Hand-over after the visit. The customer is a consumer appliance brand that wants a robot vacuum and mop with a charging dock, made for it under contract, 100,000 sets a year. Its buyers live in flats with hard floors, rugs and pets, and want the floor done while they are out.

What they need:
- It drives under sofas 110 mm off the floor, turns on the spot between chair legs 380 mm apart (soft parts may brush them) and crosses 12 mm door sills. It must not fall down stairs.
- It maps rooms up to 6 m across, also in the dark, and finds its dock again.
- It covers a 100 m² flat on one charge, drawing 45 W at work.
- It carries 0.4 kg: 300 ml of water and at least 0.3 litres of dust. Suction is at least 3,500 Pa, measured at the blower.
- A push of 5 N against furniture must already register.
- The owner empties dust and refills water without turning the robot over, and clears hair from the suction mouth without tools.
- The dock stands flat against a wall.

Given parts: the brand's own battery pack, 14.4 V, 5.2 Ah, 135 x 38 x 38 mm, 400 g, and its 24 V, 1 A adapter with a 5.5 x 2.1 mm plug. An empty pack must be full again within 8 hours. Plastic that encloses the pack must be rated V-0.

Robot and dock together may weigh 4 kg dry. The price aim is 70 euros ex works for the set, which is tight.

Our factory moulds plastics and assembles appliances. Nothing may need machining after it leaves the mould, and the line has no time for shimming or adjusting.

The designer's answer:

I start with the loads. The set may weigh 4 kg. I expect about 3.1 kg for the robot, so with 0.4 kg of water and dust the floor carries 3.5 kg, or 34 N. Rolling on a rug at a tenth of that takes 3.4 N, and a wet cloth pressed down with 6 N drags with about 3 N. The two wheels must therefore push with about 6.5 N all day, and much harder at a sill.

**A round body that turns about its own middle**

The chair legs settle the plan. A round body of 345 mm with its wheels on the centre line turns within its own outline, 345.6 mm over the bumper's band. If the wheels sat only 20 mm behind the centre, the nose would sweep 386 mm and catch the legs. So the wheels stay at the middle, 235 mm apart. Ahead of them lie the caster and the battery, across the middle the sweeping roller, and behind it dust and water.

Mapping in the dark rules out a camera. A spinning laser range finder sees 8 m, but needs a view all round, so it stands in a turret above the body. The body is 82 mm high, the beam runs at 89 mm and the turret ends at 100 mm. That leaves 10 mm under the sofa.

Dust and water could have separate boxes, but that means two openings, two latches and more moulds. I put both in one box that slides out at the rear when a thumb presses its latch down 3.5 mm. The dust side is about 99 x 73 x 49 mm, some 0.34 litres after draft and seals. The tank holds about 0.37 litres. The blower stays in the chassis beside the box, so the part that people rinse has no wiring.

**Wheels and the sill**

Each wheel hangs on a trailing arm that is also its gearbox. Brushless gearmotors would last longer, but the price aim decides for brushed motors with moulded gears. Three stages, 48:12, 45:12 and 48:12, give 60:1. At 85 rpm the 68 mm tyre runs at 0.3 m/s and the motor at 5,100 rpm. The motor's 0.006 N m becomes about 0.25 N m after losses, which is 7.4 N per wheel and 14.7 N for both. Acetal and nylon alternate, so no two gears of one plastic mesh here. At a peak of 0.6 N m the last stage carries 0.6 / 0.0192 = 31 N on teeth 6.6 mm wide, about 20 MPa at the root, where acetal yields at some 60 MPa. The rated 0.25 N m gives 8 MPa, against some 20 MPa that acetal bears in fatigue.

At a 12 mm sill the lever from tyre contact to axle is √(34² − 22²) = 26 mm. With the full weight on two wheels, each needs 17 N x 0.026 m = 0.44 N m, inside the peak. Grip is the harder part: the edge touches the tyre 50 degrees round, where friction alone slips, so the tread has lugs 1.6 mm deep that must hook on. A spring of 9.8 N, 48 mm above the pivot, presses each raised wheel down with 9.8 x 48 / 60 = 7.8 N, and with less as it follows a drop of 27 mm. A lever switch reports when a wheel hangs.

A caster roller of 11 mm radius cannot roll up a 12 mm edge. One large enough would sweep a much wider circle, so the fork's cheeks carry a ramp from 13 mm down to 3 mm that slides up instead. Chin, battery cover and roller guard are ramped too.

**Sweeping and suction**

The roller is 38 mm across and sweeps 148 mm wide. A 9 W brushed motor drives it through 8.7:1 at 1,080 rpm. A fixed roller would hang up on sills, so the whole housing swings about the motor's axis, 10 degrees up and 2 down, about 7 mm at the roller. A folded rubber boot bridges the moving spout and the fixed box. The guard unsnaps by hand and the roller slides 7.3 mm off its drive, so hair comes out without tools.

Two side brushes turn at 140 rpm through three equal 4:1 stages. One gear serves twice in each drive, which saves a mould but puts acetal on acetal in the middle mesh. Each brush is held by one screw, so changing it takes a screwdriver.

The blower is bought, rated 4,000 Pa and 30 W. Air passes a rubber flap, a mesh and a pleated filter, and leaves through foam behind the right vent. The box's outlet wall slants by 7.5 degrees, so it touches the blower duct's gasket only near the end of its travel instead of rubbing along it.

**Water**

A small pump feeds two nozzles above the cloth. Spread over 100 minutes, 300 ml is 3 ml a minute; the pump gives 20, so it runs in pulses. Three pairs of magnets hold the mop plate. With the plate off, a small roller under the tank catches the weight of the water.

**Touch, edges and charging**

The bumper slides 3 mm on two pegs. Its two springs push with 1.6 N at rest and 2.9 N at the stop. A blow on one side rocks it and works only the switch on that side. Four infrared sensors look down for stairs.

The pack sits low behind the caster, with the main board flat above it. Chassis and battery cover are PC-ABS V0. The charger gives 1 A: 5.2 hours for 5.2 Ah, plus the taper at the end. On the dock, two sprung leaves meet two pads under the nose. The pad's face is 15 mm wide and the leaf 8 mm, so the robot may stand 3.5 mm off to either side with the leaf still fully on. Two curved wings guide the nose there, and three coded infrared beams lead the robot in. The dock switches its 24 V on only when it senses the robot. The socket is in its side, so the back stays flat to the wall. The wall takes the push of docking, so I add no ballast, which helps the mass.

**Moulds and the line**

At 100,000 sets a year moulds pay for nearly everything. Walls are mostly 2 mm with 0.6 degrees of draft, and slides form openings that face sideways. The outer shell is ABS; window, band and turret are PC. The intermediate gears run on steel pins in blind moulded seats, and pinions stop on the shaft's end, so nothing needs shimming. Foam seals are die cut, springs coiled, contacts stamped. The wheel and roller drives share the motor pinion and the first gear.

Wheel modules, brush drives, roller module and range finder are built aside. The chassis takes pads, sensors, pump, duct and blower, then the modules from above, then the board and the box. The shell comes down with range finder and keys attached, and their leads plug in through a hatch under the top panel. Bumper, battery and brushes follow; caster, roller and mop go in from below. Leads run above the roller, with slack at both arms. Water tubes lie low, well below the main board's level.

**Check against the brief**

- Sofa, 110 mm: met, 100 mm.
- Chair legs, 380 mm: met. The body takes 345.6 mm and the side brushes' flexible arms 356 mm; only bristles reach further.
- Sill, 12 mm: to be tested. Torque suffices; grip and run-up decide.
- Stairs; rooms of 6 m in the dark; finding the dock: to be tested. The range finder is rated for 8 m.
- 100 m² per charge: to be tested. 75 Wh / 45 W = 100 minutes, in which 148 mm at 0.3 m/s sweeps about 270 m², leaving more than half for overlap and turns.
- 45 W: to be tested. At the motors' ratings it would be missed: those of the blower and the wheel, roller, brush and range finder motors alone add up to 46.9 W; the brushed motors' 16.9 W of that is shaft power, which at 65% efficiency draws 26 W, and the electronics come on top. So the controller holds the blower to 3,600 Pa, or 30 x 0.9^1.5 = 25.6 W, and the roller to a draw of 6 W, read at its shunt; on a rug that asks for more, the roller slows. The wheels' 6.5 N at 0.3 m/s is 1.95 W, which through gears of 69% and motors of 65% draws 4.3 W; the side brushes draw 1.6 / 0.65 = 2.5 W. The range finder with its motor takes 2 W, the pump 0.2 W and the electronics 3.5 W, together 6.3 W through a converter of 90%. That makes 25.6 + 6 + 4.3 + 2.5 + 6.3 = 44.7 W. A measured run must confirm it, and show that the roller still sweeps rugs on 6 W.
- Water and dust: met, about 0.37 and 0.34 litres. Load, 0.4 kg: met; the drive and sill figures above include it.
- Suction, 3,500 Pa: to be tested. The blower is rated 4,000 Pa, but the 3,600 Pa it is held to is only 3% over the need, so it must be measured at that setting, also on a low pack; less arrives at the floor.
- Push, 5 N: to be tested. The springs take 2.9 N; friction and the switches' levers add to it.
- Emptying upright, and hair without tools: met.
- Dock flat to the wall, pack and adapter: met. The bay is still 38.8 mm wide at the top of the 38 mm pack, and the socket takes the 5.5 x 2.1 mm plug.
- V-0: met by chassis and battery cover, and by the pack's panel socket, which fills a hole in the bay's roof and is therefore bought in a V-0 grade too.
- Recharge in 8 hours: to be tested; 5.2 hours plus taper.
- Mass, 4 kg: to be weighed; I estimate 3.48 kg.
- No machining, no adjusting: met as drawn, with every bore and seat moulded to size and no shim or adjuster. The press fits are only a few hundredths of a millimetre, so trial mouldings must show that they hold without sorting.
- 70 euros: not costed. Brushed motors, shared gears, one box for dust and water and a plain dock serve it, but the whole set must be priced before any mould is ordered.

Of three weak spots I accept only the last. The mop does not lift, so the owner takes it off for rugs, and it takes load that the wheels could use for grip. One run therefore cannot do both rugs and wet floors while the buyers are out, and that need is missed. A lift needs a drive, room under chassis and tank, and money, so before the moulds for chassis, box and mop plate are ordered I ask the brand: is it worth that, or may the robot, whose beam passes above rugs, steer round those that the owner marks on its map with the mop on and vacuum them in a run of their own? The gearboxes keep hair out by closed cases, with a felt washer at each side brush, and have no rubber seals. With pets in the flat that stays open: a long run on hair and dust must show whether the axle and roller openings need seals before the cases' moulds are made. Sills much above 15 mm would need a taller body.

design.py (build123d, millimetres) builds the pieces and their assembly, and ends with product, the parts list, where each made piece names the folder of its shop programs. Its other words: bodies: what moves as one, the first standing still; joins: how the copies of a body hold; joints: a tree, each at 0 in the pose drawn; stops: copies that meet at the end of a range; couples: gears, screws, belts and cables; followers: pushed along until they touch; rolls: how it runs on the floor; springs: their two ends; cables: drawn only; order: each copy with the way it comes from, and how far; show: about six seconds of the product at work; along: threaded on before the wire is fixed; bends: pressed aside as the other moves; limbs: a latch, tab or flap that bends as part of its piece; yearly: how many are made in a year; spec: the ratings, loads, sizes and flows of such a product; drives: what moves each axis; tools: tool points with their payload. Part 1 of 4:

FILE: design.py
"""Robot vacuum and mop with its charging dock. The front is -y; right is +x, as seen from the front."""

import math

from build123d import *


# ---- Moulding
WALL = 2
DRAFT = 0.6
LEAN = math.tan(math.radians(DRAFT))
SIDES = (1, -1)
BOSS, PILOT, CLEAR = 6, 2.1, 2.9                      # for 2.6 thread-forming screws
SMALL_BOSS, SMALL_PILOT, SMALL_CLEAR = 5.2, 1.75, 2.4  # for 2.2 thread-forming screws
BOSS_CORE = 3                                         # hollows a tall boss from behind
LAND = 2.8                                            # a pin is gripped on a land without draft
LEAD_IN = 0.4                                         # chamfer at the mouth of a bore
ROOT_R, BOSS_ROOT_R = WALL / 2, 0.5                   # inside corners between walls, and round a screw boss
VESTIGE = 0.6                                         # depth of the pocket that clears another piece's gate
SHUT_OFF = 3.5                                        # lean of an edge along which cavity and core close on each other

# ---- Body
BODY_R = 172.5
UNDERSIDE = 12
FLOOR = UNDERSIDE + WALL
SKIRT, TOP = 17, 82               # the side wall's lower and upper edge
DECK = TOP - WALL                 # the top panel lies on the deck
CEILING = DECK - WALL
EDGE_R = 4
PANEL_R, RIM_R, DECK_R = 160, 162, 165.5
NOTCH_ANGLES = (-97, 156)         # where a tool lifts the top panel; angles count from the front toward +x
BUMPER_NOTCH_ANGLE = -36
SHELL_START = -27                 # y of the shell's front edges
VENT_Y, VENT_Z, VENT_D = 6, 32.5, 2.8
VENT_PITCH, VENT_RISE, VENT_COLUMNS, VENT_ROWS = 6, 3.6, 9, 9
KEY_Y, KEY_W, KEY_L = 110, 25, 50
KEY_PITCH, KEY_HINGE, KEY_PRESS = 30, (2.5, 8.5), 3.6
KEY_SWITCH_H, KEY_GAP = 2.5, 0.45                               # tactile switch PTS810, with 0.15 of travel
KEY_BOARD_Z, KEY_SCREW_X, KEY_UNDER = 72.7, 19, TOP - 0.9
HOOK_X, HOOK_Y, SIDE_HOOK = 45, 140, (154, -8)                  # top panel's hooks
HOOK_W, HOOK_T, BARB, BARB_L, CATCH_Z = 8, 1.2, 0.6, 2.4, 72.6
HATCH_X, HATCH_Y = (-22, 30), (-90, -54)                        # in the deck, over the sockets of lidar and keys

# ---- Turret
TURRET_R, TURRET_TOP, TURRET_FOOT = 37.3, 100, 75.6
SLOT_Z, SLOT_H, SLOT_W = 88.7, 10, 48
TURRET_TURN = -18                 # the posts stand 45 degrees from the slots
TURRET_EAR_R = 42

# ---- Bumper
BUMPER_END, BUMPER_TRAVEL, FLANGE_R = -31.5, 3, 163.5
BUMPER_ROCK = 4                   # an end's travel when it is struck alone, which works the switch on its side
SILL = 15                         # passes under the bumper, and is climbed on the ramps of chin, caster and roller guard
STRIP_Z, BAND_Z, BAND_STEP = SILL, SKIRT, 27
BAND_LOW, BAND_HIGH, BAND_X = 45, 64.5, (95, 100)
WINDOW_W, WINDOW_H, WINDOW_R, WINDOW_Z = 68, 24, 9, 60
STRIP_SCREW_R, STRIP_SCREW_ANGLES = 167, (25, 47, 78)
STRIP_PLAY = 0.6                                                # of a screw, each way along its slot
PEG, PEG_D, PEG_PLAY = (156.2, -51), 3.6, 0.4                   # guides the bumper
GUIDE_X, GUIDE_Y, GUIDE_Z = (150.9, 152.7), (-56.3, -42), BAND_Z + 0.3   # the wall and the ledge that the peg runs in
KEEPER_X = (24, 32)                                             # lugs that keep the bumper from lifting
SPRING_X, SPRING_Z, SPRING_Y = 14, 24, (-167, -152.5)
BAND_GATE = (SPRING_X, -169)                                    # under a spring's seat
STRIKER_X, STRIKER_Y = 42, -158.2
STOP_PAD_W = 10                                                 # under each striker the strip stops on the nose

# ---- Chassis
NOSE_R, NOSE_TOP, FLOOR_R = 160, 65, 169.8
CHIN_R, CHIN_ANGLE = 153.5, 40    # where the ramp under the nose ends, and how far it reaches to each side
SHELL_POSTS = [(s * x, y) for x, y in ((60, -141), (76, -48), (160, 13), (72.5, 109)) for s in SIDES]
POST_D, POST_TOP = 10.5, 54
BAY_X, BAY_Y, BAY_TOP = 73.5, (-98.5, -54.5), 53.4
PACK = (135, 38, 38)              # eight 18650 cells
PACK_PLUG, PACK_PLUG_AT, NOOK_Y = (8, 10, 28), (-74, -63), -72   # it snaps into the roof of a nook in the bay
COVER_SCREWS = [(s * x, y) for x, y in ((45, -52.5), (24, -100.5)) for s in SIDES]
MAIN_BOARD, MAIN_BOARD_AT, BOARD_T = (150, 64), (0, -98, 58), 1.6
MAIN_BOARD_HOLES = [(s * x, y) for x, y in ((56, 16), (15, -19)) for s in SIDES]
PAD_AT, PAD_Z, PAD_W, PAD_L, PAD_T = (38, -125), 10, 18, 16, 0.5
PAD_LEG, PAD_BARB = (6, 10), (0.4, 2, 3.5)   # width and height; how far a barb stands out, its shoulder and its end
SPRUE_AT = (0, 32)
CLIFF, CLIFFS = (18, 9, 12), [(40, -141, 0), (-40, -141, 0), (161, -6, 90), (-161, -6, 90)]
WALL_SENSOR, WALL_SENSOR_Y = (7, 9, 18), -47   # on the right flank; it looks square at a wall, from 23 when the body is 10 off it
SHELF_Z, SHELF_SCREW = 47, (22, -144)
EYE, EYE_Y = (44, 8, 16), -154    # obstacle sensor
BUMPER_SWITCH = (39, -149.5)
DROP_SWITCH, SWITCH_T = (102, -40.7, 55.7), 5.8
SPEAKER_AT, SPEAKER_D, SPEAKER_H = (-135, 62), 28, 5
PUMP_AT, PUMP_EAR, PUMP_SEAT = (-90, 101, 23), 12, 19
PUMP_REACH = 27                   # its inlet ends 1.6 beyond the lips of the tank's valve
OUTLET = (48, 34)

# ---- Caster
CASTER_Y, CASTER_TRAIL, CASTER_D, CASTER_W = -130, 6, 22, 16
CUP_D, CUP_TOP, SLEEVE_TOP = 48.6, 38, 47
FORK_D, FORK_TOP, STEM_D, CASTER_AXLE_D = 41, 35.2, 5, 3
RUNNER = [(-17, 13), (-1.5, 3), (6, 3), (12, 7)]   # the lower edge of the fork's cheeks, which lifts the roller onto a sill
CLIP_WIRE, CLIP_D = 0.5, 5.7      # the sleeve's chamfers press the snap ring into the stem's groove, on the way in and out

# ---- Gears: module and teeth; pinions are shifted out by SHIFT and wheels in
SHIFT, THINNED = 0.3, 0.08
PINION = 12
FIRST, SECOND, THIRD = (0.5, 48), (0.7, 45), (0.8, 48)
IDLER, ROLLER_GEAR = (0.7, 34), (0.7, 26)
CASE_DEPTH, GEAR_PIN, GEAR_PIN_L, PIN_FOOT = 16.8, 2.5, 18, 0.9   # PIN_FOOT: the floor of a pin's blind seat
LOW_PLANE, HIGH_PLANE, PINION_END = (4.6, 8.6), (11.4, 16.2), 10

# ---- Motors: can diameter and length, shaft diameter and length, boss diameter and height, screw pitch and thread, terminals
WHEEL_MOTOR = (27.7, 32.6, 2.3, 12, 10, 2, 16, 2.5, 5)
ROLLER_MOTOR = (27.7, 37.8, 2.3, 12, 10, 2, 16, 2.5, 5)
BRUSH_MOTOR = (24.4, 18.4, 2, 8, 6, 1.2, 17, 2, 2.5)
LIDAR_MOTOR = (24.4, 12.3, 2, 8, 6, 1.2, 17, 2, 2.5)
TAB_PITCH = 0.33                  # from the axis to a terminal, in can diameters
MOTOR_SCREW_L = 4

# ---- Wheel modules. On an arm, u runs rearward from the axle, v up, and w outward from the case's inner face
TYRE_D, TYRE_W, HUB_D, LUGS, TRACK = 68, 17, 60, 18, 235
AXLE_Z = TYRE_D / 2
ARM_X = TRACK / 2 + TYRE_W / 2 + 0.8
PIVOT, PIVOT_D, PIVOT_L, DROP = (-60, -15), 4, 70, 25
WHEEL_MOTOR_AT, SECOND_ANGLE = (-53, 4), 172
AXLE_D, AXLE_SPAN, GEAR_SEAT, HUB_SEAT = 5, (-17, 18.5), (5.6, 4.2, 12.6), (4.6, -2)
WHEEL_GEAR_END = 13.6             # its hub reaches past the seat, and stops on the seat's shoulder
HORN, ANCHOR_Y, SPRING_W = (-56, 33), 16, 6
SPRING_EYE, SPRING_EYE_T, SPRING_EYE_D = 1.7, 1.8, 2.2   # how far a hook stands off horn and anchor; the tongue that it is hooked through, and its hole
STOP_V, FINGER_V, FINGER_L = 24.5, (26, 31), 6
ARM_SCREWS = [(-19, -16), (-17, 21.5), (-58, 20), (-48.3, -11.7)]
HOOD_X, HOOD_Y, HOOD_BAY_Y, HOOD_TOP = (83.5, 105, 150.6), (-73, 39), -28.5, 71.5
HOOD_SCREWS, HOOD_SEAT = [(90, -77), (137, -77), (154.6, -21), (154.6, 26)], 22
ENCODER_W, ENCODER_T, MAGNET_W = -33.4, 1, -39.4

# ---- Side brushes
BRUSH_AT, BRUSH_R, BRUSH_ARM, ARM_Z = (107, -93), 70, 36, 5.7
BRUSH_ARMS, BRUSH_POSE = 2, {1: 14, -1: -95}
BRUSH_HEADING = 215               # from the right brush toward its motor
BRUSH_DEPTH, BRUSH_PIN, BRUSH_PIN_L = 14, 2, 14
BRUSH_TOP = FLOOR + WALL + BRUSH_DEPTH
BRUSH_EARS = [(-18.5, 0), (63.5, 0)]
BRUSH_HEX, OUTPUT_PIN_L = 5, 8

# ---- Roller
ROLLER_D, ROLLER_Y, CORE_D, BLADE_X, BLADE_SWEEP = 38, -8, 22, 76, 3
ROLLER_Z = ROLLER_D / 2
FLOAT_AT, FLOAT, SAG = (24, 42), 10, 2   # degrees above and below a level floor
TUNNEL_X, TUNNEL_R, TUNNEL_RIM = 82, 22.5, 7.5
CORE_X = (-79.5, 77.7)
SPOUT_X, SPOUT_Z, SPOUT_END = 31, (28, 46), 29
BOOT_FOLD, BOOT_FLANGE, BOOT_RIM = 4.5, (38.2, 39.6), 4.5
TRUNNION_D, SADDLES = 6, [(-104.2, -101.4), (83, 85.8)]
CASE_SCREWS, CASE_TOP_SCREW = [(-23.5, 3), (13.5, 19.5)], (-8, 41)
GUARD_HOOK_X, GUARD_CATCH, GUARD_BARB = 55, 19.5, 0.8
GUARD_SOLE, GUARD_MOUTH, REST_X = 5, 16.5, 20
RAMP_X, RAMP_Y, RAMP_ANGLE = 69.5, (-46, -38), 26   # the guard's ramp: its middle's half width, the tips of its middle and its ends, and its slope
ROLLER_SLIDE = 7.3                # takes the roller off its dog
FLOAT_STOP_X = 60

# ---- Lidar
LIDAR_Z, LIDAR_SCREW = 61, (36, 29)
BELT_Z, BELT_D, BELT_CENTRES, LIDAR_HEADING = 67.8, 2, 45, -60
HEAD_PULLEY, MOTOR_PULLEY = 58, 12
LIDAR_BEARING, BEARING_Z = (20, 32, 7), 65.5
TABLE_Z, HEAD_R, HEAD_TOP = 74, 31.5, 96.5
TOOTH_R, TEETH, FINDER_SCREW_X, LENS_X = 22, 15, 19, 11

# ---- Fan
FAN_AT, FAN_R, FAN_Z, FAN_INLET = (106, 76), 30, (38, 55.5), 28
FAN_EAR_R, FAN_EAR_ANGLES, FAN_OUTLET = 34.5, (60, 150, 225), (40, -30, -10)
DUCT_GAP, DUCT_TOP, MOUTH_Y, MOUTH_Z = 1.5, 36, (50, 90), (17.6, 31)
GASKET_T, THIN_GASKET_T, SQUEEZE = 4, 3, 0.3   # closed-cell foam, and the share of it that is squeezed
MUFFLER_R, MUFFLER_T, MUFFLER_Z, MUFFLER_ARC = 170.1, 3, (28, 66), 22   # open-cell foam behind the right vent

# ---- Bin, tank and mop
BIN_X, BIN_FRONT, TANK_X, TANK_FRONT = 66.3, 42, 112.5, 117
BIN_Z, BIN_RIM = FLOOR + 0.2, 65
BIN_TOP = BIN_RIM + WALL
WEDGE_Y, WEDGE = 104, 7.5         # ahead of this the right wall slants in, so that it meets the duct's gasket only on the last 7 of its way
LID_HOOK_X, LID_HOOK_Y, LID_CATCH, LID_LUG = 45, 109.5, 57, 0.9
FLAP_X, FLAP_Z, FLAP_ROOT, FLAP_T, FLAP_OPEN = 31.5, (25.5, 52), 46, 0.6, 70
FILTER_X, MESH_T, FILTER_TOP = (38, 48), 3, BIN_RIM - (1 - SQUEEZE) * GASKET_T
FILTER_Y = (BIN_FRONT + WALL + 0.7, TANK_FRONT - 0.7)
FILL_AT, FILL_D = (-60, 138), 12
LATCH_X, LATCH_Y, LATCH_PAD, LATCH_TRAVEL, LATCH_SEAT = 14.3, 152.7, 47, 3.5, 30
LATCH_SPRING_Y, LATCH_BACK = 161, 169
# The cloth is thicker than the room under the plate. The wheels carry 17 N, and what the caster leaves of the rest lies on the mop: 3 N dry, 6 N with a full tank
MOP_R, MOP_Z, MOP_RIM, CLOTH_T = 162, 3.8, 9, 5
MOP_FRONT, MOP_STEP, MOP_RAMP = (21, 39), 100, 8   # leading edges of the middle and the wings, where they meet, and the length of their ramps
MOP_PEGS = [(-70, 124), (0, 145.3), (70, 124)]
TAPE, TAPE_AT = (40, 16, 2.2), [(s * x, y) for x, y in ((21, 39), (73, 39), (123, 57), (94, 98), (36, 138)) for s in SIDES]
MAGNET, MAGNET_Z = (6, 2), BIN_Z + 5.5
BIN_MAGNET_AT, BIN_MAGNET_Z = (15, 134), BIN_TOP - MAGNET[1] - 0.2   # sunk in the tank's lid, under the key board's Hall switch
TAIL_Y, TAIL_D, TAIL_W, TAIL_LIFT, TAIL_PIN = 162, 10, 8, 1, (2, 14)   # a roller under the tank bears when the mop is off and the tank is full
TAIL_Z = TAIL_LIFT + TAIL_D / 2

# ---- Dock; its own y counts from the tower's face
DOCK_AT = (-8, 237)
DOCK_X, DOCK_DEPTH, DOCK_H, DOCK_FRONT_R, DOCK_BACK_R = 109.5, 66, 169, 27, 20
DOCK_WINDOW_Z, DOCK_WINDOW_Y, DOCK_WINDOW_R, DOCK_SEAM_Y = 90, 26, 5, 42
LEDGE_X, LEDGE_Z = 99, 56
FOOT_X, FOOT_Z, WING_Y, WING_Z = 108, 41, -42, 30
TONGUE_Y, TONGUE_Z, SOLE_Z = -62, 7, 1
CONTACT_SCREW_Y, CONTACT_W, CONTACT_T = 10, 8, 0.4
CONTACT_WINDOW, CONTACT_RIB = (-58, -31), -18
FOOT_SCREW, DOCK_FEET = (96, -12), [(s * 88, y) for y in (-48, 48) for s in SIDES]
DOCK_POST, DOCK_BOARD, DOCK_BOARD_Z = (32, 36), (80, 30), 96
BACK_SCREW, JACK_AT = (60, 12), (35.5, 50)                      # the socket is in the left side, so the back stands against a wall
EMITTER_PITCH, BAFFLE_H, DOCK_LEAD_Y = 16, 9, 46


# ======== Places

def polar(r, angle, about=(0, 0)):
    return about[0] + r * math.cos(math.radians(angle)), about[1] + r * math.sin(math.radians(angle))


def on_rim(r, angle):
    return polar(r, angle - 90)


def both(*points):
    return [(s * x, y) for x, y in points for s in SIDES]


def turned(point, angle, about):
    du, dv = point[0] - about[0], point[1] - about[1]
    return polar(math.hypot(du, dv), math.degrees(math.atan2(dv, du)) + angle, about)


def heading(a, b):
    return math.degrees(math.atan2(b[1] - a[1], b[0] - a[0]))


def meet(a, ra, b, rb):
    """The point ra from a and rb from b, to the right of the line from a to b."""
    span = math.dist(a, b)
    return polar(ra, heading(a, b) - math.degrees(math.acos((ra ** 2 + span ** 2 - rb ** 2) / (2 * ra * span))), a)


def centres(gear, mate=PINION):
    return gear[0] * (gear[1] + mate) / 2


def tip_r(gear, shift=-SHIFT):
    return gear[0] * (gear[1] / 2 + 1 + shift)


def skin(z):
    """The body's radius at height z."""
    return BODY_R - LEAN * (z - SKIRT)


def wedge_x(y):
    """Where the bin's slanting wall stands, at its rim."""
    return BIN_X - (WEDGE_Y - y) * math.tan(math.radians(WEDGE))


SECOND_AT = polar(centres(THIRD), SECOND_ANGLE)
WHEEL_AXES = [(0, 0), SECOND_AT, meet(SECOND_AT, centres(SECOND), WHEEL_MOTOR_AT, centres(FIRST)), WHEEL_MOTOR_AT]
WHEEL_STAGES = [(THIRD[1], PINION), (SECOND[1], PINION), (FIRST[1], PINION)]
FINGER_DROPPED = turned((HORN[0], FINGER_V[1]), -DROP, PIVOT)           # where the arm's finger meets the hood's lower stop
PIVOT_X = (HOOD_X[0] + HOOD_X[2]) / 2
BRUSH_AXES = [(k * centres(FIRST), 0) for k in range(4)]
BRUSH_STAGES = [(FIRST[1], PINION)] * 3
IDLER_AT = polar(centres(IDLER, ROLLER_GEAR[1]), 100)                   # in the roller's gear case u runs forward
ROLLER_MOTOR_AT = (ROLLER_Y - FLOAT_AT[0], FLOAT_AT[1] - ROLLER_Z)
ROLLER_AXES = [(0, 0), IDLER_AT, meet(IDLER_AT, centres(IDLER), ROLLER_MOTOR_AT, centres(FIRST)), ROLLER_MOTOR_AT]
ROLLER_STAGES = [(ROLLER_GEAR[1], IDLER[1]), (IDLER[1], PINION), (FIRST[1], PINION)]
ROLLER_RAISED = turned((ROLLER_Y, ROLLER_Z), -FLOAT, FLOAT_AT)
REST_AT = turned((RAMP_Y[0] - 3.5, FLOOR), -SAG, FLOAT_AT)              # the tips that land on the chassis when the roller hangs
LIDAR_MOTOR_AT = polar(BELT_CENTRES, LIDAR_HEADING)
LIDAR_SCREWS = both(LIDAR_SCREW, (LIDAR_SCREW[0], -LIDAR_SCREW[1]))
TURRET_SCREWS = [polar(TURRET_EAR_R, TURRET_TURN + 90 * k) for k in range(4)]
FAN_SCREWS = [polar(FAN_EAR_R, a, FAN_AT) for a in FAN_EAR_ANGLES]
STRIP_SCREWS = both(*[on_rim(STRIP_SCREW_R, a) for a in STRIP_SCREW_ANGLES])
PUMP_SCREWS = [(PUMP_AT[0] + s * PUMP_EAR, PUMP_AT[1] - 6) for s in SIDES]
BOARD_SCREWS = [(MAIN_BOARD_AT[0] + x, MAIN_BOARD_AT[1] + y) for x, y in MAIN_BOARD_HOLES]
BRUSH_SCREWS = both(*[polar(u, BRUSH_HEADING, BRUSH_AT) for u, _ in BRUSH_EARS])
HOOKS = [*[Location((s * HOOK_X, k * HOOK_Y), 90 - 90 * k) for k in SIDES for s in SIDES],
         *[Location((s * SIDE_HOOK[0], SIDE_HOOK[1]), -90 * s) for s in SIDES]]   # each barb points along its own +y
LID_HOOKS = [*[Location((s * LID_HOOK_X, BIN_FRONT - LID_LUG)) for s in SIDES], *[Location((s * (BIN_X + LID_LUG), LID_HOOK_Y), 90 * s) for s in SIDES]]
GUARD_HOOKS = [Location((s * GUARD_HOOK_X, ROLLER_Y + k * (TUNNEL_R + 1.3)), 90 + 90 * k) for k in SIDES for s in SIDES]
FLAP = Plane((0, BIN_FRONT + WALL + LEAN * BIN_RIM + FLAP_T, 0), x_dir=(1, 0, 0), z_dir=(0, -1, -LEAN))   # lies on the inside of the bin's front wall
SPRING_ENDS = (HORN[0] + SPRING_EYE, ANCHOR_Y - SPRING_EYE)             # of a wheel spring
FLIP = Rot(180, 0, 0)
ACROSS, AHEAD = Plane.YZ, Plane.XZ   # sketches in (y, z) drawn along +x, and in (x, z) drawn along -y
CUT = Mode.SUBTRACT


# ======== Sketches and features that many pieces share

def rect(x0, x1, y0, y1, r=0):
    with BuildSketch() as sketch:
        with Locations(((x0 + x1) / 2, (y0 + y1) / 2)):
            if r:
                RectangleRounded(abs(x1 - x0), abs(y1 - y0), r)
            else:
                Rectangle(abs(x1 - x0), abs(y1 - y0))
    return sketch.sketch


def discs(d, *points):
    with BuildSketch() as sketch:
        with Locations(*(points or [(0, 0)])):
            Circle(d / 2)
    return sketch.sketch


def slot(d, play):
    """A hole of size d, drawn out by the play each way along x."""
    with BuildSketch() as sketch:
        SlotCenterToCenter(2 * play, d)
    return sketch.sketch


def rounded(sketch, r):
    """The sketch with all its corners rounded."""
    with BuildSketch() as plan:
        add(sketch)
        fillet(plan.vertices(), r)
    return plan.sketch


def blended(sketch, r=ROOT_R):
    """The sketch with its inside corners rounded."""
    covered = lambda corner: (discs(0.2, (corner.X, corner.Y)) & sketch).area / discs(0.2).area
    with BuildSketch() as plan:
        add(sketch)
        fillet([corner for corner in plan.vertices() if covered(corner) > 0.6], r)
    return plan.sketch


def ring(inner, outer, *points):
    return discs(outer, *points) - discs(inner, *points)


def outline(*corners):
    """A polygon; a corner (x, y, r) is rounded."""
    area = sum(a[0] * b[1] - b[0] * a[1] for a, b in zip(corners, corners[1:] + corners[:1]))
    with BuildSketch() as sketch:
        Polygon(*[c[:2] for c in corners[::1 if area > 0 else -1]], align=None)
        for x, y, r in (c for c in corners if len(c) == 3):
            fillet(sketch.vertices().sort_by_distance((x, y, 0))[0], r)
    return sketch.sketch


def paired(sketch):
    """The sketch and its mirror image on the left."""
    return sketch + sketch.mirror(Plane.YZ)


def hull(*circles):
    """The outline that a band takes round circles (centre, radius), listed anticlockwise."""
    ways = [heading(a, b) - math.degrees(math.acos((ra - rb) / math.dist(a, b))) for (a, ra), (b, rb) in zip(circles, circles[1:] + circles[:1])]
    with BuildSketch() as sketch:
        with BuildLine():
            for k, (centre, r) in enumerate(circles):
                start, sweep = ways[k - 1], (ways[k] - ways[k - 1]) % 360
                ThreePointArc(*[polar(r, start + sweep * f, centre) for f in (0, 0.5, 1)])
                after, r_after = circles[(k + 1) % len(circles)]
                Line(polar(r, ways[k], centre), polar(r_after, ways[k], after))
        make_face()
    return sketch.sketch


def teeth(module, count, shift):
    """Involute teeth of 20 degrees, thinned for backlash; one tooth points along +x."""
    pressure = math.radians(20)
    base, tip, root = module * count / 2 * math.cos(pressure), module * (count / 2 + 1 + shift), module * (count / 2 - 1.25 + shift)
    involute = lambda angle: math.tan(angle) - angle
    half = lambda r: math.degrees((math.pi / 2 + 2 * shift * math.tan(pressure) - THINNED) / count + involute(pressure) - involute(math.acos(min(base / r, 1))))
    low = max(base, root)
    flank = (low, low + 0.42 * (tip - low), tip)
    pitch = 360 / count
    with BuildLine() as tooth:
        for s in SIDES:
            ThreePointArc(*[polar(r, s * half(r)) for r in flank])
        Line(polar(tip, -half(tip)), polar(tip, half(tip)))
        gap = [polar(root, half(low)), polar(root, pitch - half(low))]
        Polyline(*([polar(low, half(low)), *gap, polar(low, pitch - half(low))] if low > root else gap))
    with BuildSketch() as sketch:
        make_face([edge.rotate(Axis.Z, k * pitch) for k in range(count) for edge in tooth.edges()])
    return sketch.sketch


def tapered(sketch, start, end, draft=DRAFT, on=Plane.XY):
    """The sketch, full size at start, extruded to end and narrowing by the draft."""
    solids = extrude(sketch, end - start, dir=(0, 0, 1), mode=Mode.PRIVATE).solids()
    if draft:
        neutral = Plane((0, 0, 0), z_dir=(0, 0, 1 if end > start else -1))
        solids = [s.draft([f for f in s.faces() if abs(f.normal_at().Z) < 0.5], neutral, draft) for s in solids]
    return [s.moved(on.location * Pos(0, 0, start)) for s in solids]


def draw(sketch, start, end, mode=Mode.ADD, on=Plane.XY, draft=DRAFT):
    """A moulded boss, rib, wall or pocket: an extrusion with draft."""
    add(tapered(sketch, start, end, draft, on), mode=mode)


def plate(sketch, start, end, mode=Mode.ADD, on=Plane.XY):
    """A straight extrusion."""
    add(tapered(sketch, start, end, 0, on), mode=mode)


def hollow(sketch, start, end, r=ROOT_R, draft=DRAFT):
    """A pocket with draft, and a radius round its floor."""
    add([s.fillet(r, s.faces().sort_by(Axis.Z)[-1 if end > start else 0].edges()) for s in tapered(sketch, start, end, draft)], mode=CUT)


def rooted(sketch, start, end, r=ROOT_R, draft=DRAFT, within=None):
    """Walls or bosses with draft, and a radius round their roots; within: the floor's outline, where the radius ends."""
    b = sketch.bounding_box()
    footing = tapered(rect(b.min.X - 2 * r, b.max.X + 2 * r, b.min.Y - 2 * r, b.max.Y + 2 * r), start, 2 * start - end, 0)[0]
    body = footing.fuse(*tapered(sketch, start, end, draft)).solid()
    floor = max(body.faces().filter_by(Plane.XY), key=lambda face: len(face.inner_wires()) * (abs(face.center().Z - start) < 0.01))
    walls = Compound(body.fillet(r, [edge for wire in floor.inner_wires() for edge in wire.edges()]).cut(footing).solids())
    add((walls & tapered(within, start, end, 0)[0] if within else walls).solids())


def arcs(part, z, *radii):
    """The part's arcs of these radii that lie at height z."""
    level = part.edges().filter_by(GeomType.CIRCLE).filter_by_position(Axis.Z, z - 0.01, z + 0.01)
    return [edge for edge in level if any(abs(edge.radius - r) < 0.01 for r in radii)]


def holes(d, points, start, end, on=Plane.XY):
    plate(discs(d, *points), start, end, CUT, on)


def pilots(d, points, face, depth):
    """Blind holes for thread-forming screws; a negative depth goes down from the face."""
    draw(discs(d + 0.06, *points), face, face + depth, CUT)


def countersinks(d, points, face, way, on=Plane.XY):
    """For countersunk screws of size d, driven along +z (way 1) or -z from the face."""
    r = 0.9 * d
    add([Solid.make_cone(r, d / 2, r - d / 2, Plane((x, y, face), z_dir=(0, 0, way))).moved(on.location) for x, y in points], mode=CUT)


def mouth(d, at, face, way, on=Plane.XY):
    """The cone that chamfers a bore of size d, which is entered along +z (way 1) or -z from the face."""
    return Solid.make_cone(d / 2 + LEAD_IN, d / 2 - 0.1, LEAD_IN + 0.1, Plane((*at, face), z_dir=(0, 0, way))).moved(on.location)


def lead_ins(d, points, face, way):
    add([mouth(d, at, face, way) for at in points], mode=CUT)


def barb(catch, way, reach):
    """A hook's barb, whose tip points along way: it goes on over a long ramp and lets go over one of 45 degrees."""
    return outline(*[(y, catch + way * z) for y, z in ((-0.3, -0.45), (reach, reach - 0.15), (reach, reach + 0.2), (-0.3, BARB_L))])


def spin(section, mode=Mode.ADD):
    """Revolves a section in (r, z) about z."""
    revolve(Plane.XZ * section, Axis.Z, mode=mode)


def sector(section, start, arc, mode=Mode.ADD):
    """Revolves a section in (r, z) about z, through an arc from the angle start."""
    revolve((Plane.XZ * section).rotate(Axis.Z, start), Axis.Z, arc, mode=mode)


def sharp_edges(part):
    """The edges at which two faces meet at more than 30 degrees."""
    normals = {}
    for face in part.faces():
        for edge in face.edges():
            normals.setdefault(edge, []).append(face.normal_at(edge @ 0.5))
    return [edge for edge, pair in normals.items() if pair[0].get_angle(pair[-1]) > 30]


def mirrored(part):
    with BuildPart() as twin:
        add(part.mirror(Plane.YZ))
    return twin.part


# ======== Body

def rim_section(inner_r, *below):
    """Side wall and rounded rim, in to inner_r; below closes the section under the rim."""
    return outline((BODY_R - WALL - 0.2, SKIRT), (BODY_R, SKIRT), (skin(TOP), TOP, EDGE_R), (inner_r, TOP, 1),
                   *below, (skin(DECK) - WALL - 0.2, DECK + 0.2, 2))


def rim_notch(angle):
    return rect(-2, 2, -169, -158).rotate(Axis.Z, angle)


def vent_pins(side):
    rows = [(VENT_Y + VENT_PITCH * (c + r % 2 / 2), VENT_Z + VENT_RISE * r) for r in range(VENT_ROWS) for c in range(VENT_COLUMNS + 1 - r % 2)]
    pins = []
    for y, z in rows:
        x = math.sqrt(skin(z) ** 2 - y ** 2)
        pins.append(Solid.make_cone(VENT_D / 2 - 0.04, VENT_D / 2 + 0.2, 20, Plane((side * (x - 3.4), y, z), z_dir=(side, 0, 0))))
    return pins


def key_outline(grow=0):
    with BuildSketch() as sketch:
        with Locations((0, KEY_Y)):
            SlotOverall(KEY_L + 2 * grow, KEY_W + 2 * grow, rotation=90)
    return sketch.sketch


def bumper_room():
    return tapered(rect(-190, 190, -200, SHELL_START + 0.7), TOP + 1, SKIRT - 1)


def bin_way():
    return tapered(rect(-TANK_X - 1.1, TANK_X + 1.1, 100, 200), SKIRT, BIN_TOP + 0.3)


def turret_well():
    """Round the turret, and over the lidar's pulley so that the belt can be changed from above."""
    return tapered(discs(2 * TURRET_R + 1) + discs(20, LIDAR_MOTOR_AT), DECK, TURRET_FOOT - WALL - 0.5, SHUT_OFF)


def ear_seats(grow=0):
    seat = hull(((TURRET_EAR_R, 0), 3.6 + grow), ((TURRET_R - 2, 0), 3.6 + grow))
    return [seat.rotate(Axis.Z, heading((0, 0), at)) for at in TURRET_SCREWS]


def make_upper_shell(vents=SIDES):
    with BuildPart() as shell:
        spin(rim_section(RIM_R, (RIM_R, CEILING), (RIM_R + WALL, CEILING), (RIM_R + WALL, DECK + 0.2, 0.6)))
        add(bumper_room(), mode=CUT)
        plate(discs(2 * RIM_R + 1) + (discs(2 * DECK_R) & rect(-190, 190, -200, SHELL_START - 2)), CEILING, DECK)
        add(bin_way(), mode=CUT)
        x, y = FAN_AT[0] + FAN_OUTLET[0], FAN_AT[1] + FAN_OUTLET[2] + 0.6                            # with the wheel's hood, three ribs lead the exhaust to the vent
        in_wall = lambda y: (math.sqrt((BODY_R - 1.6) ** 2 - y ** 2), y)
        for x0, y0, y1, foot in ((HOOD_X[2] + 0.8, -2.2, -0.2, MUFFLER_Z[0]), (x - 2.2, y, y + 2, DUCT_TOP + 0.5)):
            root = ring(2 * (BODY_R - 2.7), 2 * (BODY_R - 1.5)) & rect(0, 190, y0 - 2, y1 + 2)
            draw(blended(outline((x0, y0), in_wall(y0), in_wall(y1), (x0, y1)) + root, BOSS_ROOT_R), DECK + 0.3, foot, draft=0.5)
        rooted(rect(x - 2, x - 0.4, HOOD_Y[1] + 1, y + 1), CEILING, FAN_Z[1] + 0.4, BOSS_ROOT_R)
        plate(discs(2 * RIM_R), DECK, TOP, CUT)
        plate(rect(*HATCH_X, *HATCH_Y, 4), CEILING, DECK, CUT)
        for angle in NOTCH_ANGLES:
            plate(rim_notch(angle), TOP - 0.8, TOP, CUT)
        rooted(discs(BOSS + 0.4, *SHELL_POSTS), CEILING, POST_TOP, BOSS_ROOT_R, within=discs(2 * (RIM_R + WALL)))
        rooted(discs(BOSS + 0.2, *LIDAR_SCREWS), CEILING, LIDAR_Z + WALL, BOSS_ROOT_R)
        for seat in ear_seats(1.8):
            draw(seat, CEILING, TURRET_FOOT - 1.8)
        draw(discs(SMALL_BOSS, *TURRET_SCREWS), TURRET_FOOT - 1.8, TURRET_FOOT - 5.6)
        draw(discs(SMALL_BOSS, *both((KEY_SCREW_X, KEY_Y))), CEILING, KEY_BOARD_Z + BOARD_T)
        for x0, x1 in SADDLES:                                                                       # close the roller's saddles
            draw(rect(x0, x1, FLOAT_AT[0] - 5, FLOAT_AT[0] + 5), CEILING, FLOAT_AT[1] + TRUNNION_D / 2 + 0.15)
        x, y = FLOAT_STOP_X, ROLLER_RAISED[0]                                                        # the roller's upper stop
        draw(blended(rect(x - 1, x + 1, y - 4, y + 4) + rect(x - 4, x + 4, y - 1, y + 1), BOSS_ROOT_R), CEILING, ROLLER_RAISED[1] + TUNNEL_R)
        draw(paired(rect(ARM_X + 12, HOOD_X[2] - 1, -0.8, 0.8)), CEILING, HOOD_TOP)                  # bear on the wheels' upper stops
        x, y, z = DROP_SWITCH                                                                        # keep switches and sensor on their seats
        draw(paired(rect(x - 1, x + 4, y - SWITCH_T - 2, y - SWITCH_T - 0.05)), CEILING, z - 2)
        x, y = BUMPER_SWITCH
        draw(paired(rect(x - 3, x + 3, y - 3, y - 1)), CEILING, SHELF_Z + WALL + SWITCH_T + 0.2)
        draw(rect(-10, 10, EYE_Y - 0.8, EYE_Y + 0.8), CEILING, SHELF_Z + WALL + EYE[2] + 0.2)
        draw(paired(rect(54, 55.4, -130, 36) + rect(54, 135, -84, -82.6)) + rect(-55, 55, -52, -50.6), CEILING, CEILING - 2.5)   # ribs
        with Locations(*HOOKS):
            draw(rect(-HOOK_W / 2 - 1, HOOK_W / 2 + 1, 0.1, 1.7), CEILING, CATCH_Z)
            plate(rect(-HOOK_W / 2 - 0.4, HOOK_W / 2 + 0.4, -HOOK_T - 1.2, 0.1), CEILING, DECK, CUT)
        add(turret_well(), mode=CUT)
        for seat in ear_seats():
            draw(seat, DECK, TURRET_FOOT, CUT)
        plate(key_outline(0.2), CEILING, DECK, CUT)
        pilots(PILOT, SHELL_POSTS, POST_TOP, 7.5)
        pilots(PILOT, LIDAR_SCREWS, LIDAR_Z + WALL, 7.5)
        holes(SMALL_PILOT, TURRET_SCREWS, TURRET_FOOT - 5.6, TURRET_FOOT)
        pilots(SMALL_PILOT, both((KEY_SCREW_X, KEY_Y)), KEY_BOARD_Z + BOARD_T, 5.7)
        draw(discs(BOSS_CORE, *LIDAR_SCREWS), DECK, LIDAR_Z + WALL + 9, CUT)
        draw(discs(BOSS_CORE + 0.4, *[p for p in SHELL_POSTS if math.hypot(*p) < PANEL_R - 3]), DECK, POST_TOP + 14, CUT)
        for side in vents:
            add(vent_pins(side), mode=CUT)
    return shell.part


def make_top_panel():
    with BuildPart() as panel:
        hole = TURRET_R + 0.7
        spin(outline((hole, DECK), (PANEL_R, DECK), (PANEL_R, TOP, 1.2), (hole + 5, TOP), (hole, TOP - 0.7)))
        plate(key_outline(0.2), DECK, TOP, CUT)
        with Locations(*HOOKS):
            draw(rect(-HOOK_W / 2, HOOK_W / 2, -HOOK_T, 0), DECK, CATCH_Z - BARB_L)
            plate(barb(CATCH_Z, -1, BARB), 0.5 - HOOK_W / 2, HOOK_W / 2 - 0.5, on=ACROSS)
    return panel.part


def turret_slot(k):
    on = Plane((0, 0, 0), x_dir=(*polar(1, 90 * k + 90), 0), z_dir=(*polar(1, 90 * k), 0))
    return tapered(rect(-SLOT_W / 2, SLOT_W / 2, SLOT_Z - SLOT_H / 2, SLOT_Z + SLOT_H / 2, 1.8), 65, SLOT_W / 2 + 0.5, on=on)


def make_turret_cap():
    with BuildPart() as cap:
        top_r = TURRET_R - LEAN * (TURRET_TOP - TURRET_FOOT)
        spin(outline((TURRET_R - 2.4, TURRET_FOOT), (TURRET_R, TURRET_FOOT), (top_r, TURRET_TOP, 1.5), (0, TURRET_TOP),
                     (0, TURRET_TOP - WALL), (top_r - 2.4, TURRET_TOP - WALL, 1)))
        plate(ring(68, 69.2), TURRET_TOP - 0.3, TURRET_TOP, CUT)                                     # line round the crown
        with PolarLocations(0, 4):
            plate(hull(((TURRET_EAR_R, 0), 3.2), ((TURRET_R + 1, 0), 3.2)) - discs(2 * TURRET_R - 2), TURRET_FOOT, TURRET_FOOT + WALL)
            holes(SMALL_CLEAR, [(TURRET_EAR_R, 0)], TURRET_FOOT, TURRET_FOOT + WALL)
        for k in range(4):
            add(turret_slot(k), mode=CUT)
    return cap.part


def key_hinges():
    """The skirt is left out where the panel bends."""
    near, far = KEY_HINGE
    return [gap for s in SIDES for gap in tapered(rect(-2 * KEY_W, 2 * KEY_W, KEY_Y + s * near, KEY_Y + s * (far + 0.2)), CEILING, KEY_UNDER, SHUT_OFF)]


def make_key_panel():
    """Held at its middle, between deck and key board. Each half bends down, and a stud presses its switch."""
    with BuildPart() as panel:
        seat, under, near = KEY_BOARD_Z + BOARD_T, KEY_UNDER, KEY_HINGE[0]
        draw(key_outline(), CEILING, TOP + 0.2)
        fillet(panel.edges().group_by(Axis.Z)[-1], 0.6)
        hollow(key_outline(-1.4), CEILING, under, 0.5)
        add(key_hinges(), mode=CUT)
        draw(paired(rect(KEY_W / 2 - 1.4, KEY_W / 2 + 1.5, KEY_Y - near, KEY_Y + near)), CEILING, seat)
        draw(discs(2.4, *[(0, KEY_Y + s * KEY_PITCH / 2) for s in SIDES]), under, seat + KEY_SWITCH_H + KEY_GAP)
    return panel.part


def band_face():
    """The smoked band's outline, seen from the front."""
    low, high = BAND_X
    return outline((-190, 0), (190, 0), (190, BAND_HIGH), (high, BAND_HIGH, 6), (low, BAND_LOW, 5), (-low, BAND_LOW, 5), (-high, BAND_HIGH, 6), (-190, BAND_HIGH))


def window_face(grow=0):
    return rect(-WINDOW_W / 2 - grow, WINDOW_W / 2 + grow, WINDOW_Z - WINDOW_H / 2 - grow, WINDOW_Z + WINDOW_H / 2 + grow, WINDOW_R + grow)


def window_core():
    return tapered(window_face(0.2), 195, 163, on=AHEAD)


def behind_bumper():
    return tapered(rect(-190, 190, BUMPER_END - 0.7, 190), TOP + 1, STRIP_Z - 1)


def bumper_ends():
    """Above the band the ends lean forward"""
    y, lean = BUMPER_END - 0.5, math.tan(math.radians(SHUT_OFF))
    return tapered(outline(*[(y - lean * (z - BAND_HIGH), z) for z in (TOP + 1, 0)], (190, 0), (190, TOP + 1)), -190, 190, 0, ACROSS)


def make_bumper():
    with BuildPart() as bumper:
        spin(rim_section(FLANGE_R, (FLANGE_R, DECK + 0.2)))
        add(bumper_ends(), mode=CUT)
        plate(band_face(), 0, 190, CUT, AHEAD)
        add(window_core(), mode=CUT)
        plate(rim_notch(BUMPER_NOTCH_ANGLE), TOP - 0.8, TOP, CUT)
    return bumper.part


def make_smoked_band():
    with BuildPart() as band:
        inner = BODY_R - 2.8
        spin(outline((inner, BAND_Z), (BODY_R + 0.3, BAND_Z), (skin(BAND_STEP) + 0.3, BAND_STEP), (skin(BAND_STEP), BAND_STEP + 0.4),
                     (skin(BAND_HIGH + 1), BAND_HIGH + 1), (inner + LEAN * (BAND_HIGH + 1 - BAND_Z), BAND_HIGH + 1)))
        add(behind_bumper(), mode=CUT)
        plate(band_face(), 0, 190, Mode.INTERSECT, AHEAD)
        for angle in STRIP_SCREW_ANGLES:                                  # each rib ends in a tongue behind the bumper
            top = BAND_LOW if on_rim(BODY_R, angle)[0] < BAND_X[0] else BAND_HIGH
            draw(paired(rect(-1.2, 1.2, -171.3, -166.8).rotate(Axis.Z, angle)), BAND_Z, top - 0.5)
            draw(paired(rect(-0.65, 0.65, WALL + 0.25 - skin(top), -167.4).rotate(Axis.Z, angle)), top - 0.5, top + 6)
        draw(paired(rect(STRIKER_X - 1.3, STRIKER_X + 1.3, -166, STRIKER_Y + 0.3)), BAND_Z, BAND_LOW - 0.5)
        upright = [edge for edge in band.edges() if edge.bounding_box().size.Z > 20 and edge.center().Y < BUMPER_END - 1.5]
        fillet([edge for edge in upright if math.hypot(edge.center().X, edge.center().Y) > inner], BOSS_ROOT_R)   # where the ribs meet the wall
        draw(discs(SMALL_BOSS, *STRIP_SCREWS), BAND_Z, BAND_STEP)
        pilots(SMALL_PILOT, STRIP_SCREWS, BAND_Z, 8)
        draw(paired(rect(STRIKER_X - 0.95, STRIKER_X + 0.95, -163.5, STRIKER_Y)), BAND_LOW - 0.5, SHELF_Z + 8)
        draw(paired(rect(SPRING_X - 3.5, SPRING_X + 3.5, -170.3, SPRING_Y[0] + LEAN * (SPRING_Z - 3 - BAND_Z))), BAND_Z, SPRING_Z + 4)
        plate(paired(rect(SPRING_X - 1.4, SPRING_X + 1.4, SPRING_Y[0] - 1, SPRING_Y[0] + 3)), SPRING_Z - 1.4, SPRING_Z + 1.4)
    return band.part


def window_shell(inner, outer):
    """A shell that follows the bumper, between two depths under its skin."""
    return outline(*[(skin(z) - depth, z) for depth, z in ((inner, BAND_STEP), (outer, BAND_STEP), (outer, TOP), (inner, TOP))])


def make_sensor_window():
    with BuildPart() as pane:
        spin(window_shell(WALL + 0.3, 1.7))
        plate(window_face(-0.3), 150, 190, Mode.INTERSECT, AHEAD)
    with BuildPart() as window:
        spin(window_shell(WALL + 1.7, WALL + 0.2))
        plate(window_face(2.5), 150, 190, Mode.INTERSECT, AHEAD)
        add(pane.part)
    return window.part


def make_bumper_strip():
    with BuildPart() as strip:
        outer, inner = BODY_R + 0.3, NOSE_R + BUMPER_TRAVEL + 0.5
        spin(outline((NOSE_R + 0.5, STRIP_Z), (outer - 1.6, STRIP_Z), (outer, STRIP_Z + 0.9), (outer, BAND_Z), (NOSE_R + 0.5, BAND_Z)))   # bevelled to ride up
        with BuildSketch() as room:                                                                  # for the nose, the wheel hoods and the guides
            add(discs(2 * inner) & rect(-190, 190, -190, GUIDE_Y[0]))
            add(discs(2 * (inner + 4.7)) & rect(-190, 190, HOOD_Y[0] - 19, GUIDE_Y[0] + 0.3))
            add(rect(-GUIDE_X[1] - 0.5, GUIDE_X[1] + 0.5, GUIDE_Y[0], 0) + rect(-190, 190, BUMPER_END, 190))
            add(paired(rect(STRIKER_X - STOP_PAD_W / 2, STRIKER_X + STOP_PAD_W / 2, -190, 0)) - discs(2 * NOSE_R, (0, -BUMPER_TRAVEL)), mode=CUT)
        plate(room.sketch, STRIP_Z, BAND_Z, CUT)
        plate(discs(PEG_D, *both(PEG)), BAND_Z, GUIDE_Z + WALL - 0.2)
        holes(4, [BAND_GATE], BAND_Z - VESTIGE, BAND_Z)
        middle = (0, STRIP_SCREWS[0][1])                                                             # countersunk slots point here, so strip and band may shrink unlike
        with Locations(*[Location(at, heading(middle, at)) for at in STRIP_SCREWS]):
            plate(slot(SMALL_CLEAR, STRIP_PLAY), STRIP_Z, BAND_Z, CUT)
            draw(slot(4, STRIP_PLAY), STRIP_Z, STRIP_Z + 0.9, CUT, draft=45)
    return strip.part


def switch_pegs(at, start, on=Plane.XY):
    plate(discs(2.08, *[(at[0] + s * 3.25, at[1]) for s in SIDES]), start, start + 3, on=on)


def bay_outline(inset=0):
    """The battery's bay, with the nook for its plug. The nook's wall also shuts the left arm's pin in."""
    i, (y0, y1), nook = inset, BAY_Y, PIVOT_L / 2 + 0.25 - PIVOT_X
    return outline((i - BAY_X, y0 + i, 5 - i), (BAY_X - i, y0 + i, 5 - i), (BAY_X - i, y1 - i, 5 - i), (nook + i, y1 - i, 4 - i), (nook + i, NOOK_Y + i, 4 - i), (i - BAY_X, NOOK_Y + i, ROOT_R + i))


def plug_outline(grow=0):
    a, b = PACK_PLUG[0] / 2 + grow, PACK_PLUG[1] / 2 + grow
    return rect(-a, a, -b, b)

def make_chassis():
    with BuildPart() as chassis:
        rear, pin_ends = TANK_FRONT - WALL, [PIVOT_X + s * (PIVOT_L / 2 + 0.25) for s in (-1, 1)]
        with BuildSketch() as plan:
            Circle(NOSE_R)
            add(discs(2 * 165) & rect(-HOOD_X[2] - 1, HOOD_X[2] + 1, -82, 0))
            add(discs(2 * FLOOR_R) & rect(-190, 190, SHELL_START + 0.5, 190))
            add(paired(rect(HOOD_X[2] - 2, pin_ends[1] + 1.7, PIVOT[0] - 3.5, PIVOT[0] + 3.5)))
            add(paired(rect(HOOD_X[2] - 2, GUIDE_X[1] + 0.1, PIVOT[0], GUIDE_Y[1])))
            add(paired(rect(GUIDE_X[1] + 0.1, 170, GUIDE_Y[0] - 0.2, GUIDE_Y[1] + 1)), mode=CUT)
            add(rect(-TANK_X - 1, TANK_X + 1, rear, 190), mode=CUT)
            add(paired(rect(107.5, 147.8, -50, 37, 2)), mode=CUT)                                    # wheels
            add(rect(-83, 83, -41, 0) + rect(-103.6, 86, -27.5, 19) + rect(-101, -70, 0, 20.3), mode=CUT)   # roller
            add(rect(80, TUNNEL_X + ROLLER_SLIDE + 1.7, ROLLER_Y - 12, ROLLER_Y + 12), mode=CUT)     # room to take it off its dog
            add(discs(13, *both(BRUSH_AT)) + discs(4, *both(OUTLET)), mode=CUT)
            add(rect(-RAMP_X - 0.8, RAMP_X + 0.8, RAMP_Y[0] - 1.5, 0, 2), mode=CUT)                  # the guard's ramp
        plate(plan.sketch, UNDERSIDE, FLOOR)
        draw(ring(2 * FLOOR_R - 3, 2 * FLOOR_R) & paired(rect(TANK_X + 1, 190, SHELL_START + 0.5, 190)), FLOOR, SKIRT + WALL)   # a rim reaches up inside the shell
        fillet(arcs(chassis, FLOOR, FLOOR_R - 1.5), 0.75)
        x, y = PAD_AT                                                                                # plinths for the charging pads; the sprue's pad
        draw(paired(rect(x - PAD_W / 2 - 2, x + PAD_W / 2 + 2, y - PAD_L / 2 - 0.5, y + PAD_L / 2 + 0.5, 2)) + discs(6, SPRUE_AT), UNDERSIDE, PAD_Z)
        draw(paired(rect(x - PAD_W / 2 + 2, x + PAD_W / 2 - 2, y - PAD_L / 2 + 1.5, y + PAD_L / 2 - 1.5, 1)), FLOOR, PAD_Z + 1.7, CUT)

        # Nose wall, with gaps for the sensors and the bumper springs
        draw(ring(2 * NOSE_R - 5, 2 * NOSE_R) & outline((0, 0), on_rim(400, -57), on_rim(400, 57)), FLOOR, NOSE_TOP)
        fillet(arcs(chassis, FLOOR, NOSE_R - 2.5), 0.75)
        draw(rect(-52, 52, -170, -140), NOSE_TOP, SHELF_Z, CUT)
        draw(paired(rect(SPRING_X - 4.5, SPRING_X + 4.5, -170, -150)), SHELF_Z, SPRING_Z - 5, CUT)
        sector(outline((CHIN_R + 0.5, FLOOR), (NOSE_R - 1.5, FLOOR), (NOSE_R - 1.5, FLOOR + 2.4)), -90 - CHIN_ANGLE, 2 * CHIN_ANGLE)   # backs the chin
        draw(paired(rect(SPRING_X - 4, SPRING_X + 4, SPRING_Y[1] - 0.02, SPRING_Y[1] + 2.4) + rect(SPRING_X - 1, SPRING_X + 1, SPRING_Y[1] + 1, -146)), FLOOR, SPRING_Z + 4)
        plate(paired(rect(SPRING_X - 1.4, SPRING_X + 1.4, SPRING_Y[1] - 3, SPRING_Y[1] + 1)), SPRING_Z - 1.4, SPRING_Z + 1.4)
        plate(paired(rect(SPRING_X - 2.2, SPRING_X + 2.2, SPRING_Y[1] - 3.8, SPRING_Y[1] - 0.02)), UNDERSIDE, SKIRT, CUT)

        # The bumper's keepers and guides; the right guide's wall carries the wall sensor
        plate(paired(rect(*KEEPER_X, -190, -150)) & ring(2 * NOSE_R - 2, 2 * NOSE_R + 12.4), GUIDE_Z, GUIDE_Z + WALL)
        draw(paired(rect(*GUIDE_X, GUIDE_Y[0] - 1.2, GUIDE_Y[1])), FLOOR, GUIDE_Z + WALL)
        draw(rect(*GUIDE_X, WALL_SENSOR_Y - WALL_SENSOR[1] / 2, GUIDE_Y[1]), FLOOR, GUIDE_Z + WALL + WALL_SENSOR[2])
        track = rect(PEG[0] - PEG_D / 2 - PEG_PLAY, PEG[0] + PEG_D / 2 + PEG_PLAY, PEG[1] - PEG_D / 2, PEG[1] + PEG_D / 2 + BUMPER_ROCK, 1.7)
        plate(paired(rect(GUIDE_X[1] - 1, NOSE_R, GUIDE_Y[0], GUIDE_Y[1] - 0.5) - track) & discs(2 * FLOOR_R - 4.2), GUIDE_Z, GUIDE_Z + WALL)

        # Battery bay, caster cup and bin well
        rooted(bay_outline(), FLOOR, BAY_TOP)
        rooted(discs(CUP_D, (0, CASTER_Y)), FLOOR, CUP_TOP)
        rooted(discs(9.5, (0, CASTER_Y)), CUP_TOP, SLEEVE_TOP)
        well = BIN_X - 0.3                                                                           # the bin narrows downward with its draft
        walls = rect(-well - 2.4, -well, BIN_FRONT + 2, rear) + paired(rect(well, well + 2.4, 101, rear) + rect(well, TANK_X + 6, rear - 2.4, rear))
        rooted(walls, FLOOR, POST_TOP - 2, BOSS_ROOT_R, within=plan.sketch)                          # a larger radius would meet bin and duct
        x, y = SHELL_POSTS[6]                                                                        # the rear posts blend into the walls' corners
        draw(blended(walls + discs(POST_D - 0.2, *both((x, y))) + paired(rect(well, x, y, rear))), FLOOR, POST_TOP - 2)
        draw(rect(PUMP_AT[0] - 7, PUMP_AT[0] + 7, 110, 120), POST_TOP, FLOOR + 2, CUT)
        draw(paired(rect(38, 40, BIN_FRONT - 4, BIN_FRONT + LEAN * (BIN_RIM - FLOOR))), FLOOR, FLOOR + 6)   # the bin's stops
        rooted(rect(-SPOUT_X - 8, SPOUT_X + 8, BOOT_FLANGE[0] - 2.2, BOOT_FLANGE[0] + 0.1), FLOOR, SPOUT_Z[1] + BOOT_RIM)   # backs the boot's flange
        draw(rect(-SPOUT_X - 1.7, SPOUT_X + 1.7, SPOUT_END, BIN_FRONT), SPOUT_Z[1] + BOOT_RIM, SPOUT_Z[0] - 1.3, CUT)

        # Posts, bosses and seats
        rooted(discs(POST_D, *SHELL_POSTS), FLOOR, POST_TOP, within=plan.sketch)
        tie = rect(math.hypot(*SHELL_POSTS[0]), NOSE_R - 1.5, 0.6 - POST_D / 2, POST_D / 2 - 0.6)     # the front posts join the nose wall
        tie = blended(tie + (ring(2 * NOSE_R - 4.8, 2 * NOSE_R - 2) & rect(0, 190, -7, 7)))
        draw(paired(tie.rotate(Axis.Z, heading((0, 0), SHELL_POSTS[0]))), FLOOR, POST_TOP - 1)
        x, y = SHELL_POSTS[3]                                                                          # and this one the battery's nook
        draw(blended(bay_outline(0.1) + rect(x - 2.6, x + 2.6, BAY_Y[1] - 1, y - 3) + discs(POST_D - 0.2, (x, y)), 0.75), FLOOR, BAY_TOP - 1)
        seats = [(both(*HOOD_SCREWS), FLOOR, HOOD_SEAT, PILOT), (BRUSH_SCREWS, FLOOR, BRUSH_TOP - WALL, PILOT), (FAN_SCREWS, FLOOR, DUCT_TOP - WALL, PILOT),
                 (both(SHELF_SCREW), FLOOR, SHELF_Z, PILOT), (BOARD_SCREWS[:2], BAY_TOP, MAIN_BOARD_AT[2], SMALL_PILOT),
                 (BOARD_SCREWS[2:], CUP_TOP, MAIN_BOARD_AT[2], SMALL_PILOT), (PUMP_SCREWS, FLOOR, PUMP_SEAT, SMALL_PILOT)]
        for points, foot, top, _ in seats:
            rooted(discs(BOSS, *points), foot, top, BOSS_ROOT_R)
        draw(discs(BOSS, *COVER_SCREWS), FLOOR, FLOOR + 7)
        for x0, x1 in SADDLES:
            draw(rect(x0, x1, FLOAT_AT[0] - 5, FLOAT_AT[0] + 7), FLOOR, FLOAT_AT[1])
        draw(rect(SADDLES[1][1] - 1, SADDLES[1][1] + 8, FLOAT_AT[0] + 1, FLOAT_AT[0] + 3), FLOOR, FLOAT_AT[1] - 6)   # braces the right saddle
        holes(TRUNNION_D + 0.3, [(FLOAT_AT[0], FLOAT_AT[1] + 0.1)], -110, 110, ACROSS)
        draw(paired(rect(110.2, ARM_X - 14.3, PIVOT[0] - 5, PIVOT[0] + 5)), FLOOR, AXLE_Z + PIVOT[1] - PIVOT_D / 2)   # bears the arm's pin
        x0, x1 = HOOD_X[0] + WALL + 0.15, HOOD_X[1] - 0.15                                           # two ribs locate each wheel hood
        draw(paired(rect(x0, x0 + 1.8, HOOD_Y[0] + WALL + 0.15, HOOD_BAY_Y - WALL - 0.15, 0.85) + rect(x1 - 1.8, x1, HOOD_Y[1] - 6, HOOD_Y[1])), FLOOR, FLOOR + 3, draft=6)
        keeper = lambda x0, x1: rect(x0, x1, PIVOT[0] - 3, PIVOT[0] + 3)                             # shut the arms' pins in
        draw(keeper(pin_ends[0] - 1.5, pin_ends[0]) + paired(keeper(pin_ends[1], pin_ends[1] + 1.5)), FLOOR, AXLE_Z + PIVOT[1] + PIVOT_D / 2)
        for x, y, angle in CLIFFS:
            with Locations(Location((x, y), angle)):
                a, b = CLIFF[0] / 2, CLIFF[1] / 2
                plate(rect(-a - 1.5, a + 1.5, -b - 1.5, b + 1.5, 1.5) - rect(-a - 0.1, a + 0.1, -b - 0.1, b + 0.1), FLOOR, FLOOR + 3)
                plate(rect(2 - a, a - 2, 1.2 - b, b - 1.2, 1.5), UNDERSIDE, FLOOR, CUT)
        rooted(ring(SPEAKER_D + 1, SPEAKER_D + 4.3, SPEAKER_AT) - Pos(SPEAKER_AT) * rect(0, 20, -4, 4), FLOOR, FLOOR + SPEAKER_H, BOSS_ROOT_R)

        # The chin, and hollows opened from below
        sector(outline((CHIN_R, UNDERSIDE), (NOSE_R + 1.3, UNDERSIDE), (NOSE_R + 1.3, SILL + 1.2)), -90 - CHIN_ANGLE, 2 * CHIN_ANGLE, CUT)
        hollow(bay_outline(2.2), UNDERSIDE, BAY_TOP - WALL)
        plate(Pos(PACK_PLUG_AT) * plug_outline(-0.9), BAY_TOP - WALL, BAY_TOP, CUT)
        hollow(discs(CUP_D - 4.2, (0, CASTER_Y)), UNDERSIDE, CUP_TOP - WALL)
        plate(discs(9, (0, CASTER_Y)), FORK_TOP, CUP_TOP - WALL)
        holes(STEM_D + 0.15, [(0, CASTER_Y)], FORK_TOP, SLEEVE_TOP)
        for face, way in ((FORK_TOP, 1), (SLEEVE_TOP, -1)):
            lead_ins(STEM_D + 0.15, [(0, CASTER_Y)], face, way)
        draw(discs(POST_D - 3.4, *SHELL_POSTS), UNDERSIDE, POST_TOP - WALL, CUT)
        holes(CLEAR, SHELL_POSTS, POST_TOP - WALL, POST_TOP)
        for points, foot, top, pilot in seats:
            pilots(pilot, points, top, max(foot - top - 1, -8.5))
            if top - foot > 12:
                draw(discs(BOSS_CORE, *points), foot - WALL, top - 10, CUT)
        pilots(PILOT, COVER_SCREWS, UNDERSIDE, 9)
        for s in SIDES:                                                                              # slots for the pads' legs
            with Locations((s * PAD_AT[0], PAD_AT[1])):
                x = PAD_W / 2 - PAD_T + 0.15
                plate(paired(outline((x - 0.6, PAD_Z), (x + 1, PAD_Z), (x + 1, FLOOR), (x, FLOOR), (x, PAD_Z + 0.6))),
                      -PAD_LEG[0] / 2 - 0.2, PAD_LEG[0] / 2 + 0.2, CUT, AHEAD)
    return chassis.part


def make_battery_cover():
    with BuildPart() as cover:
        plate(bay_outline(-0.8) + discs(9, *COVER_SCREWS), UNDERSIDE - 0.6, UNDERSIDE)
        draw(bay_outline(-0.8) + discs(9, *COVER_SCREWS), UNDERSIDE - 0.6, UNDERSIDE - WALL, draft=45)   # bevelled to slide over a sill
        plate(paired(rect(PACK[0] / 2 + 0.5, BAY_X - 2.5, BAY_Y[0] + 6, BAY_Y[1] - 6)), UNDERSIDE, UNDERSIDE + 3)   # locate cover and pack
        holes(CLEAR, COVER_SCREWS, UNDERSIDE - WALL, UNDERSIDE)
        countersinks(2.6, COVER_SCREWS, UNDERSIDE - WALL, 1)
    return cover.part


def make_battery_pad():
    """Presses the pack onto its cover."""
    with BuildPart() as pad:
        plate(rect(-50, 50, -9, 9, 2), 0, 2)
    return pad.part


def make_sensor_bracket():
    with BuildPart() as bracket:
        a, b, top = EYE[0] / 2, EYE[1] / 2, SHELF_Z + WALL
        plate(outline((-48, -140, 3), (48, -140, 3), (48, -153, 2), (a + 2, EYE_Y - b - 1.5, 2), (-a - 2, EYE_Y - b - 1.5, 2), (-48, -153, 2)), SHELF_Z, top)
        plate(rect(-a - 1.4, a + 1.4, EYE_Y - b - 1.4, EYE_Y + b + 1.4, 1.4) - rect(0.02 - a, a - 0.02, EYE_Y - b + 0.02, EYE_Y + b - 0.02), top, top + 3)
        for at in both(BUMPER_SWITCH):
            switch_pegs(at, top)
        holes(CLEAR, both(SHELF_SCREW), SHELF_Z, top)
    return bracket.part
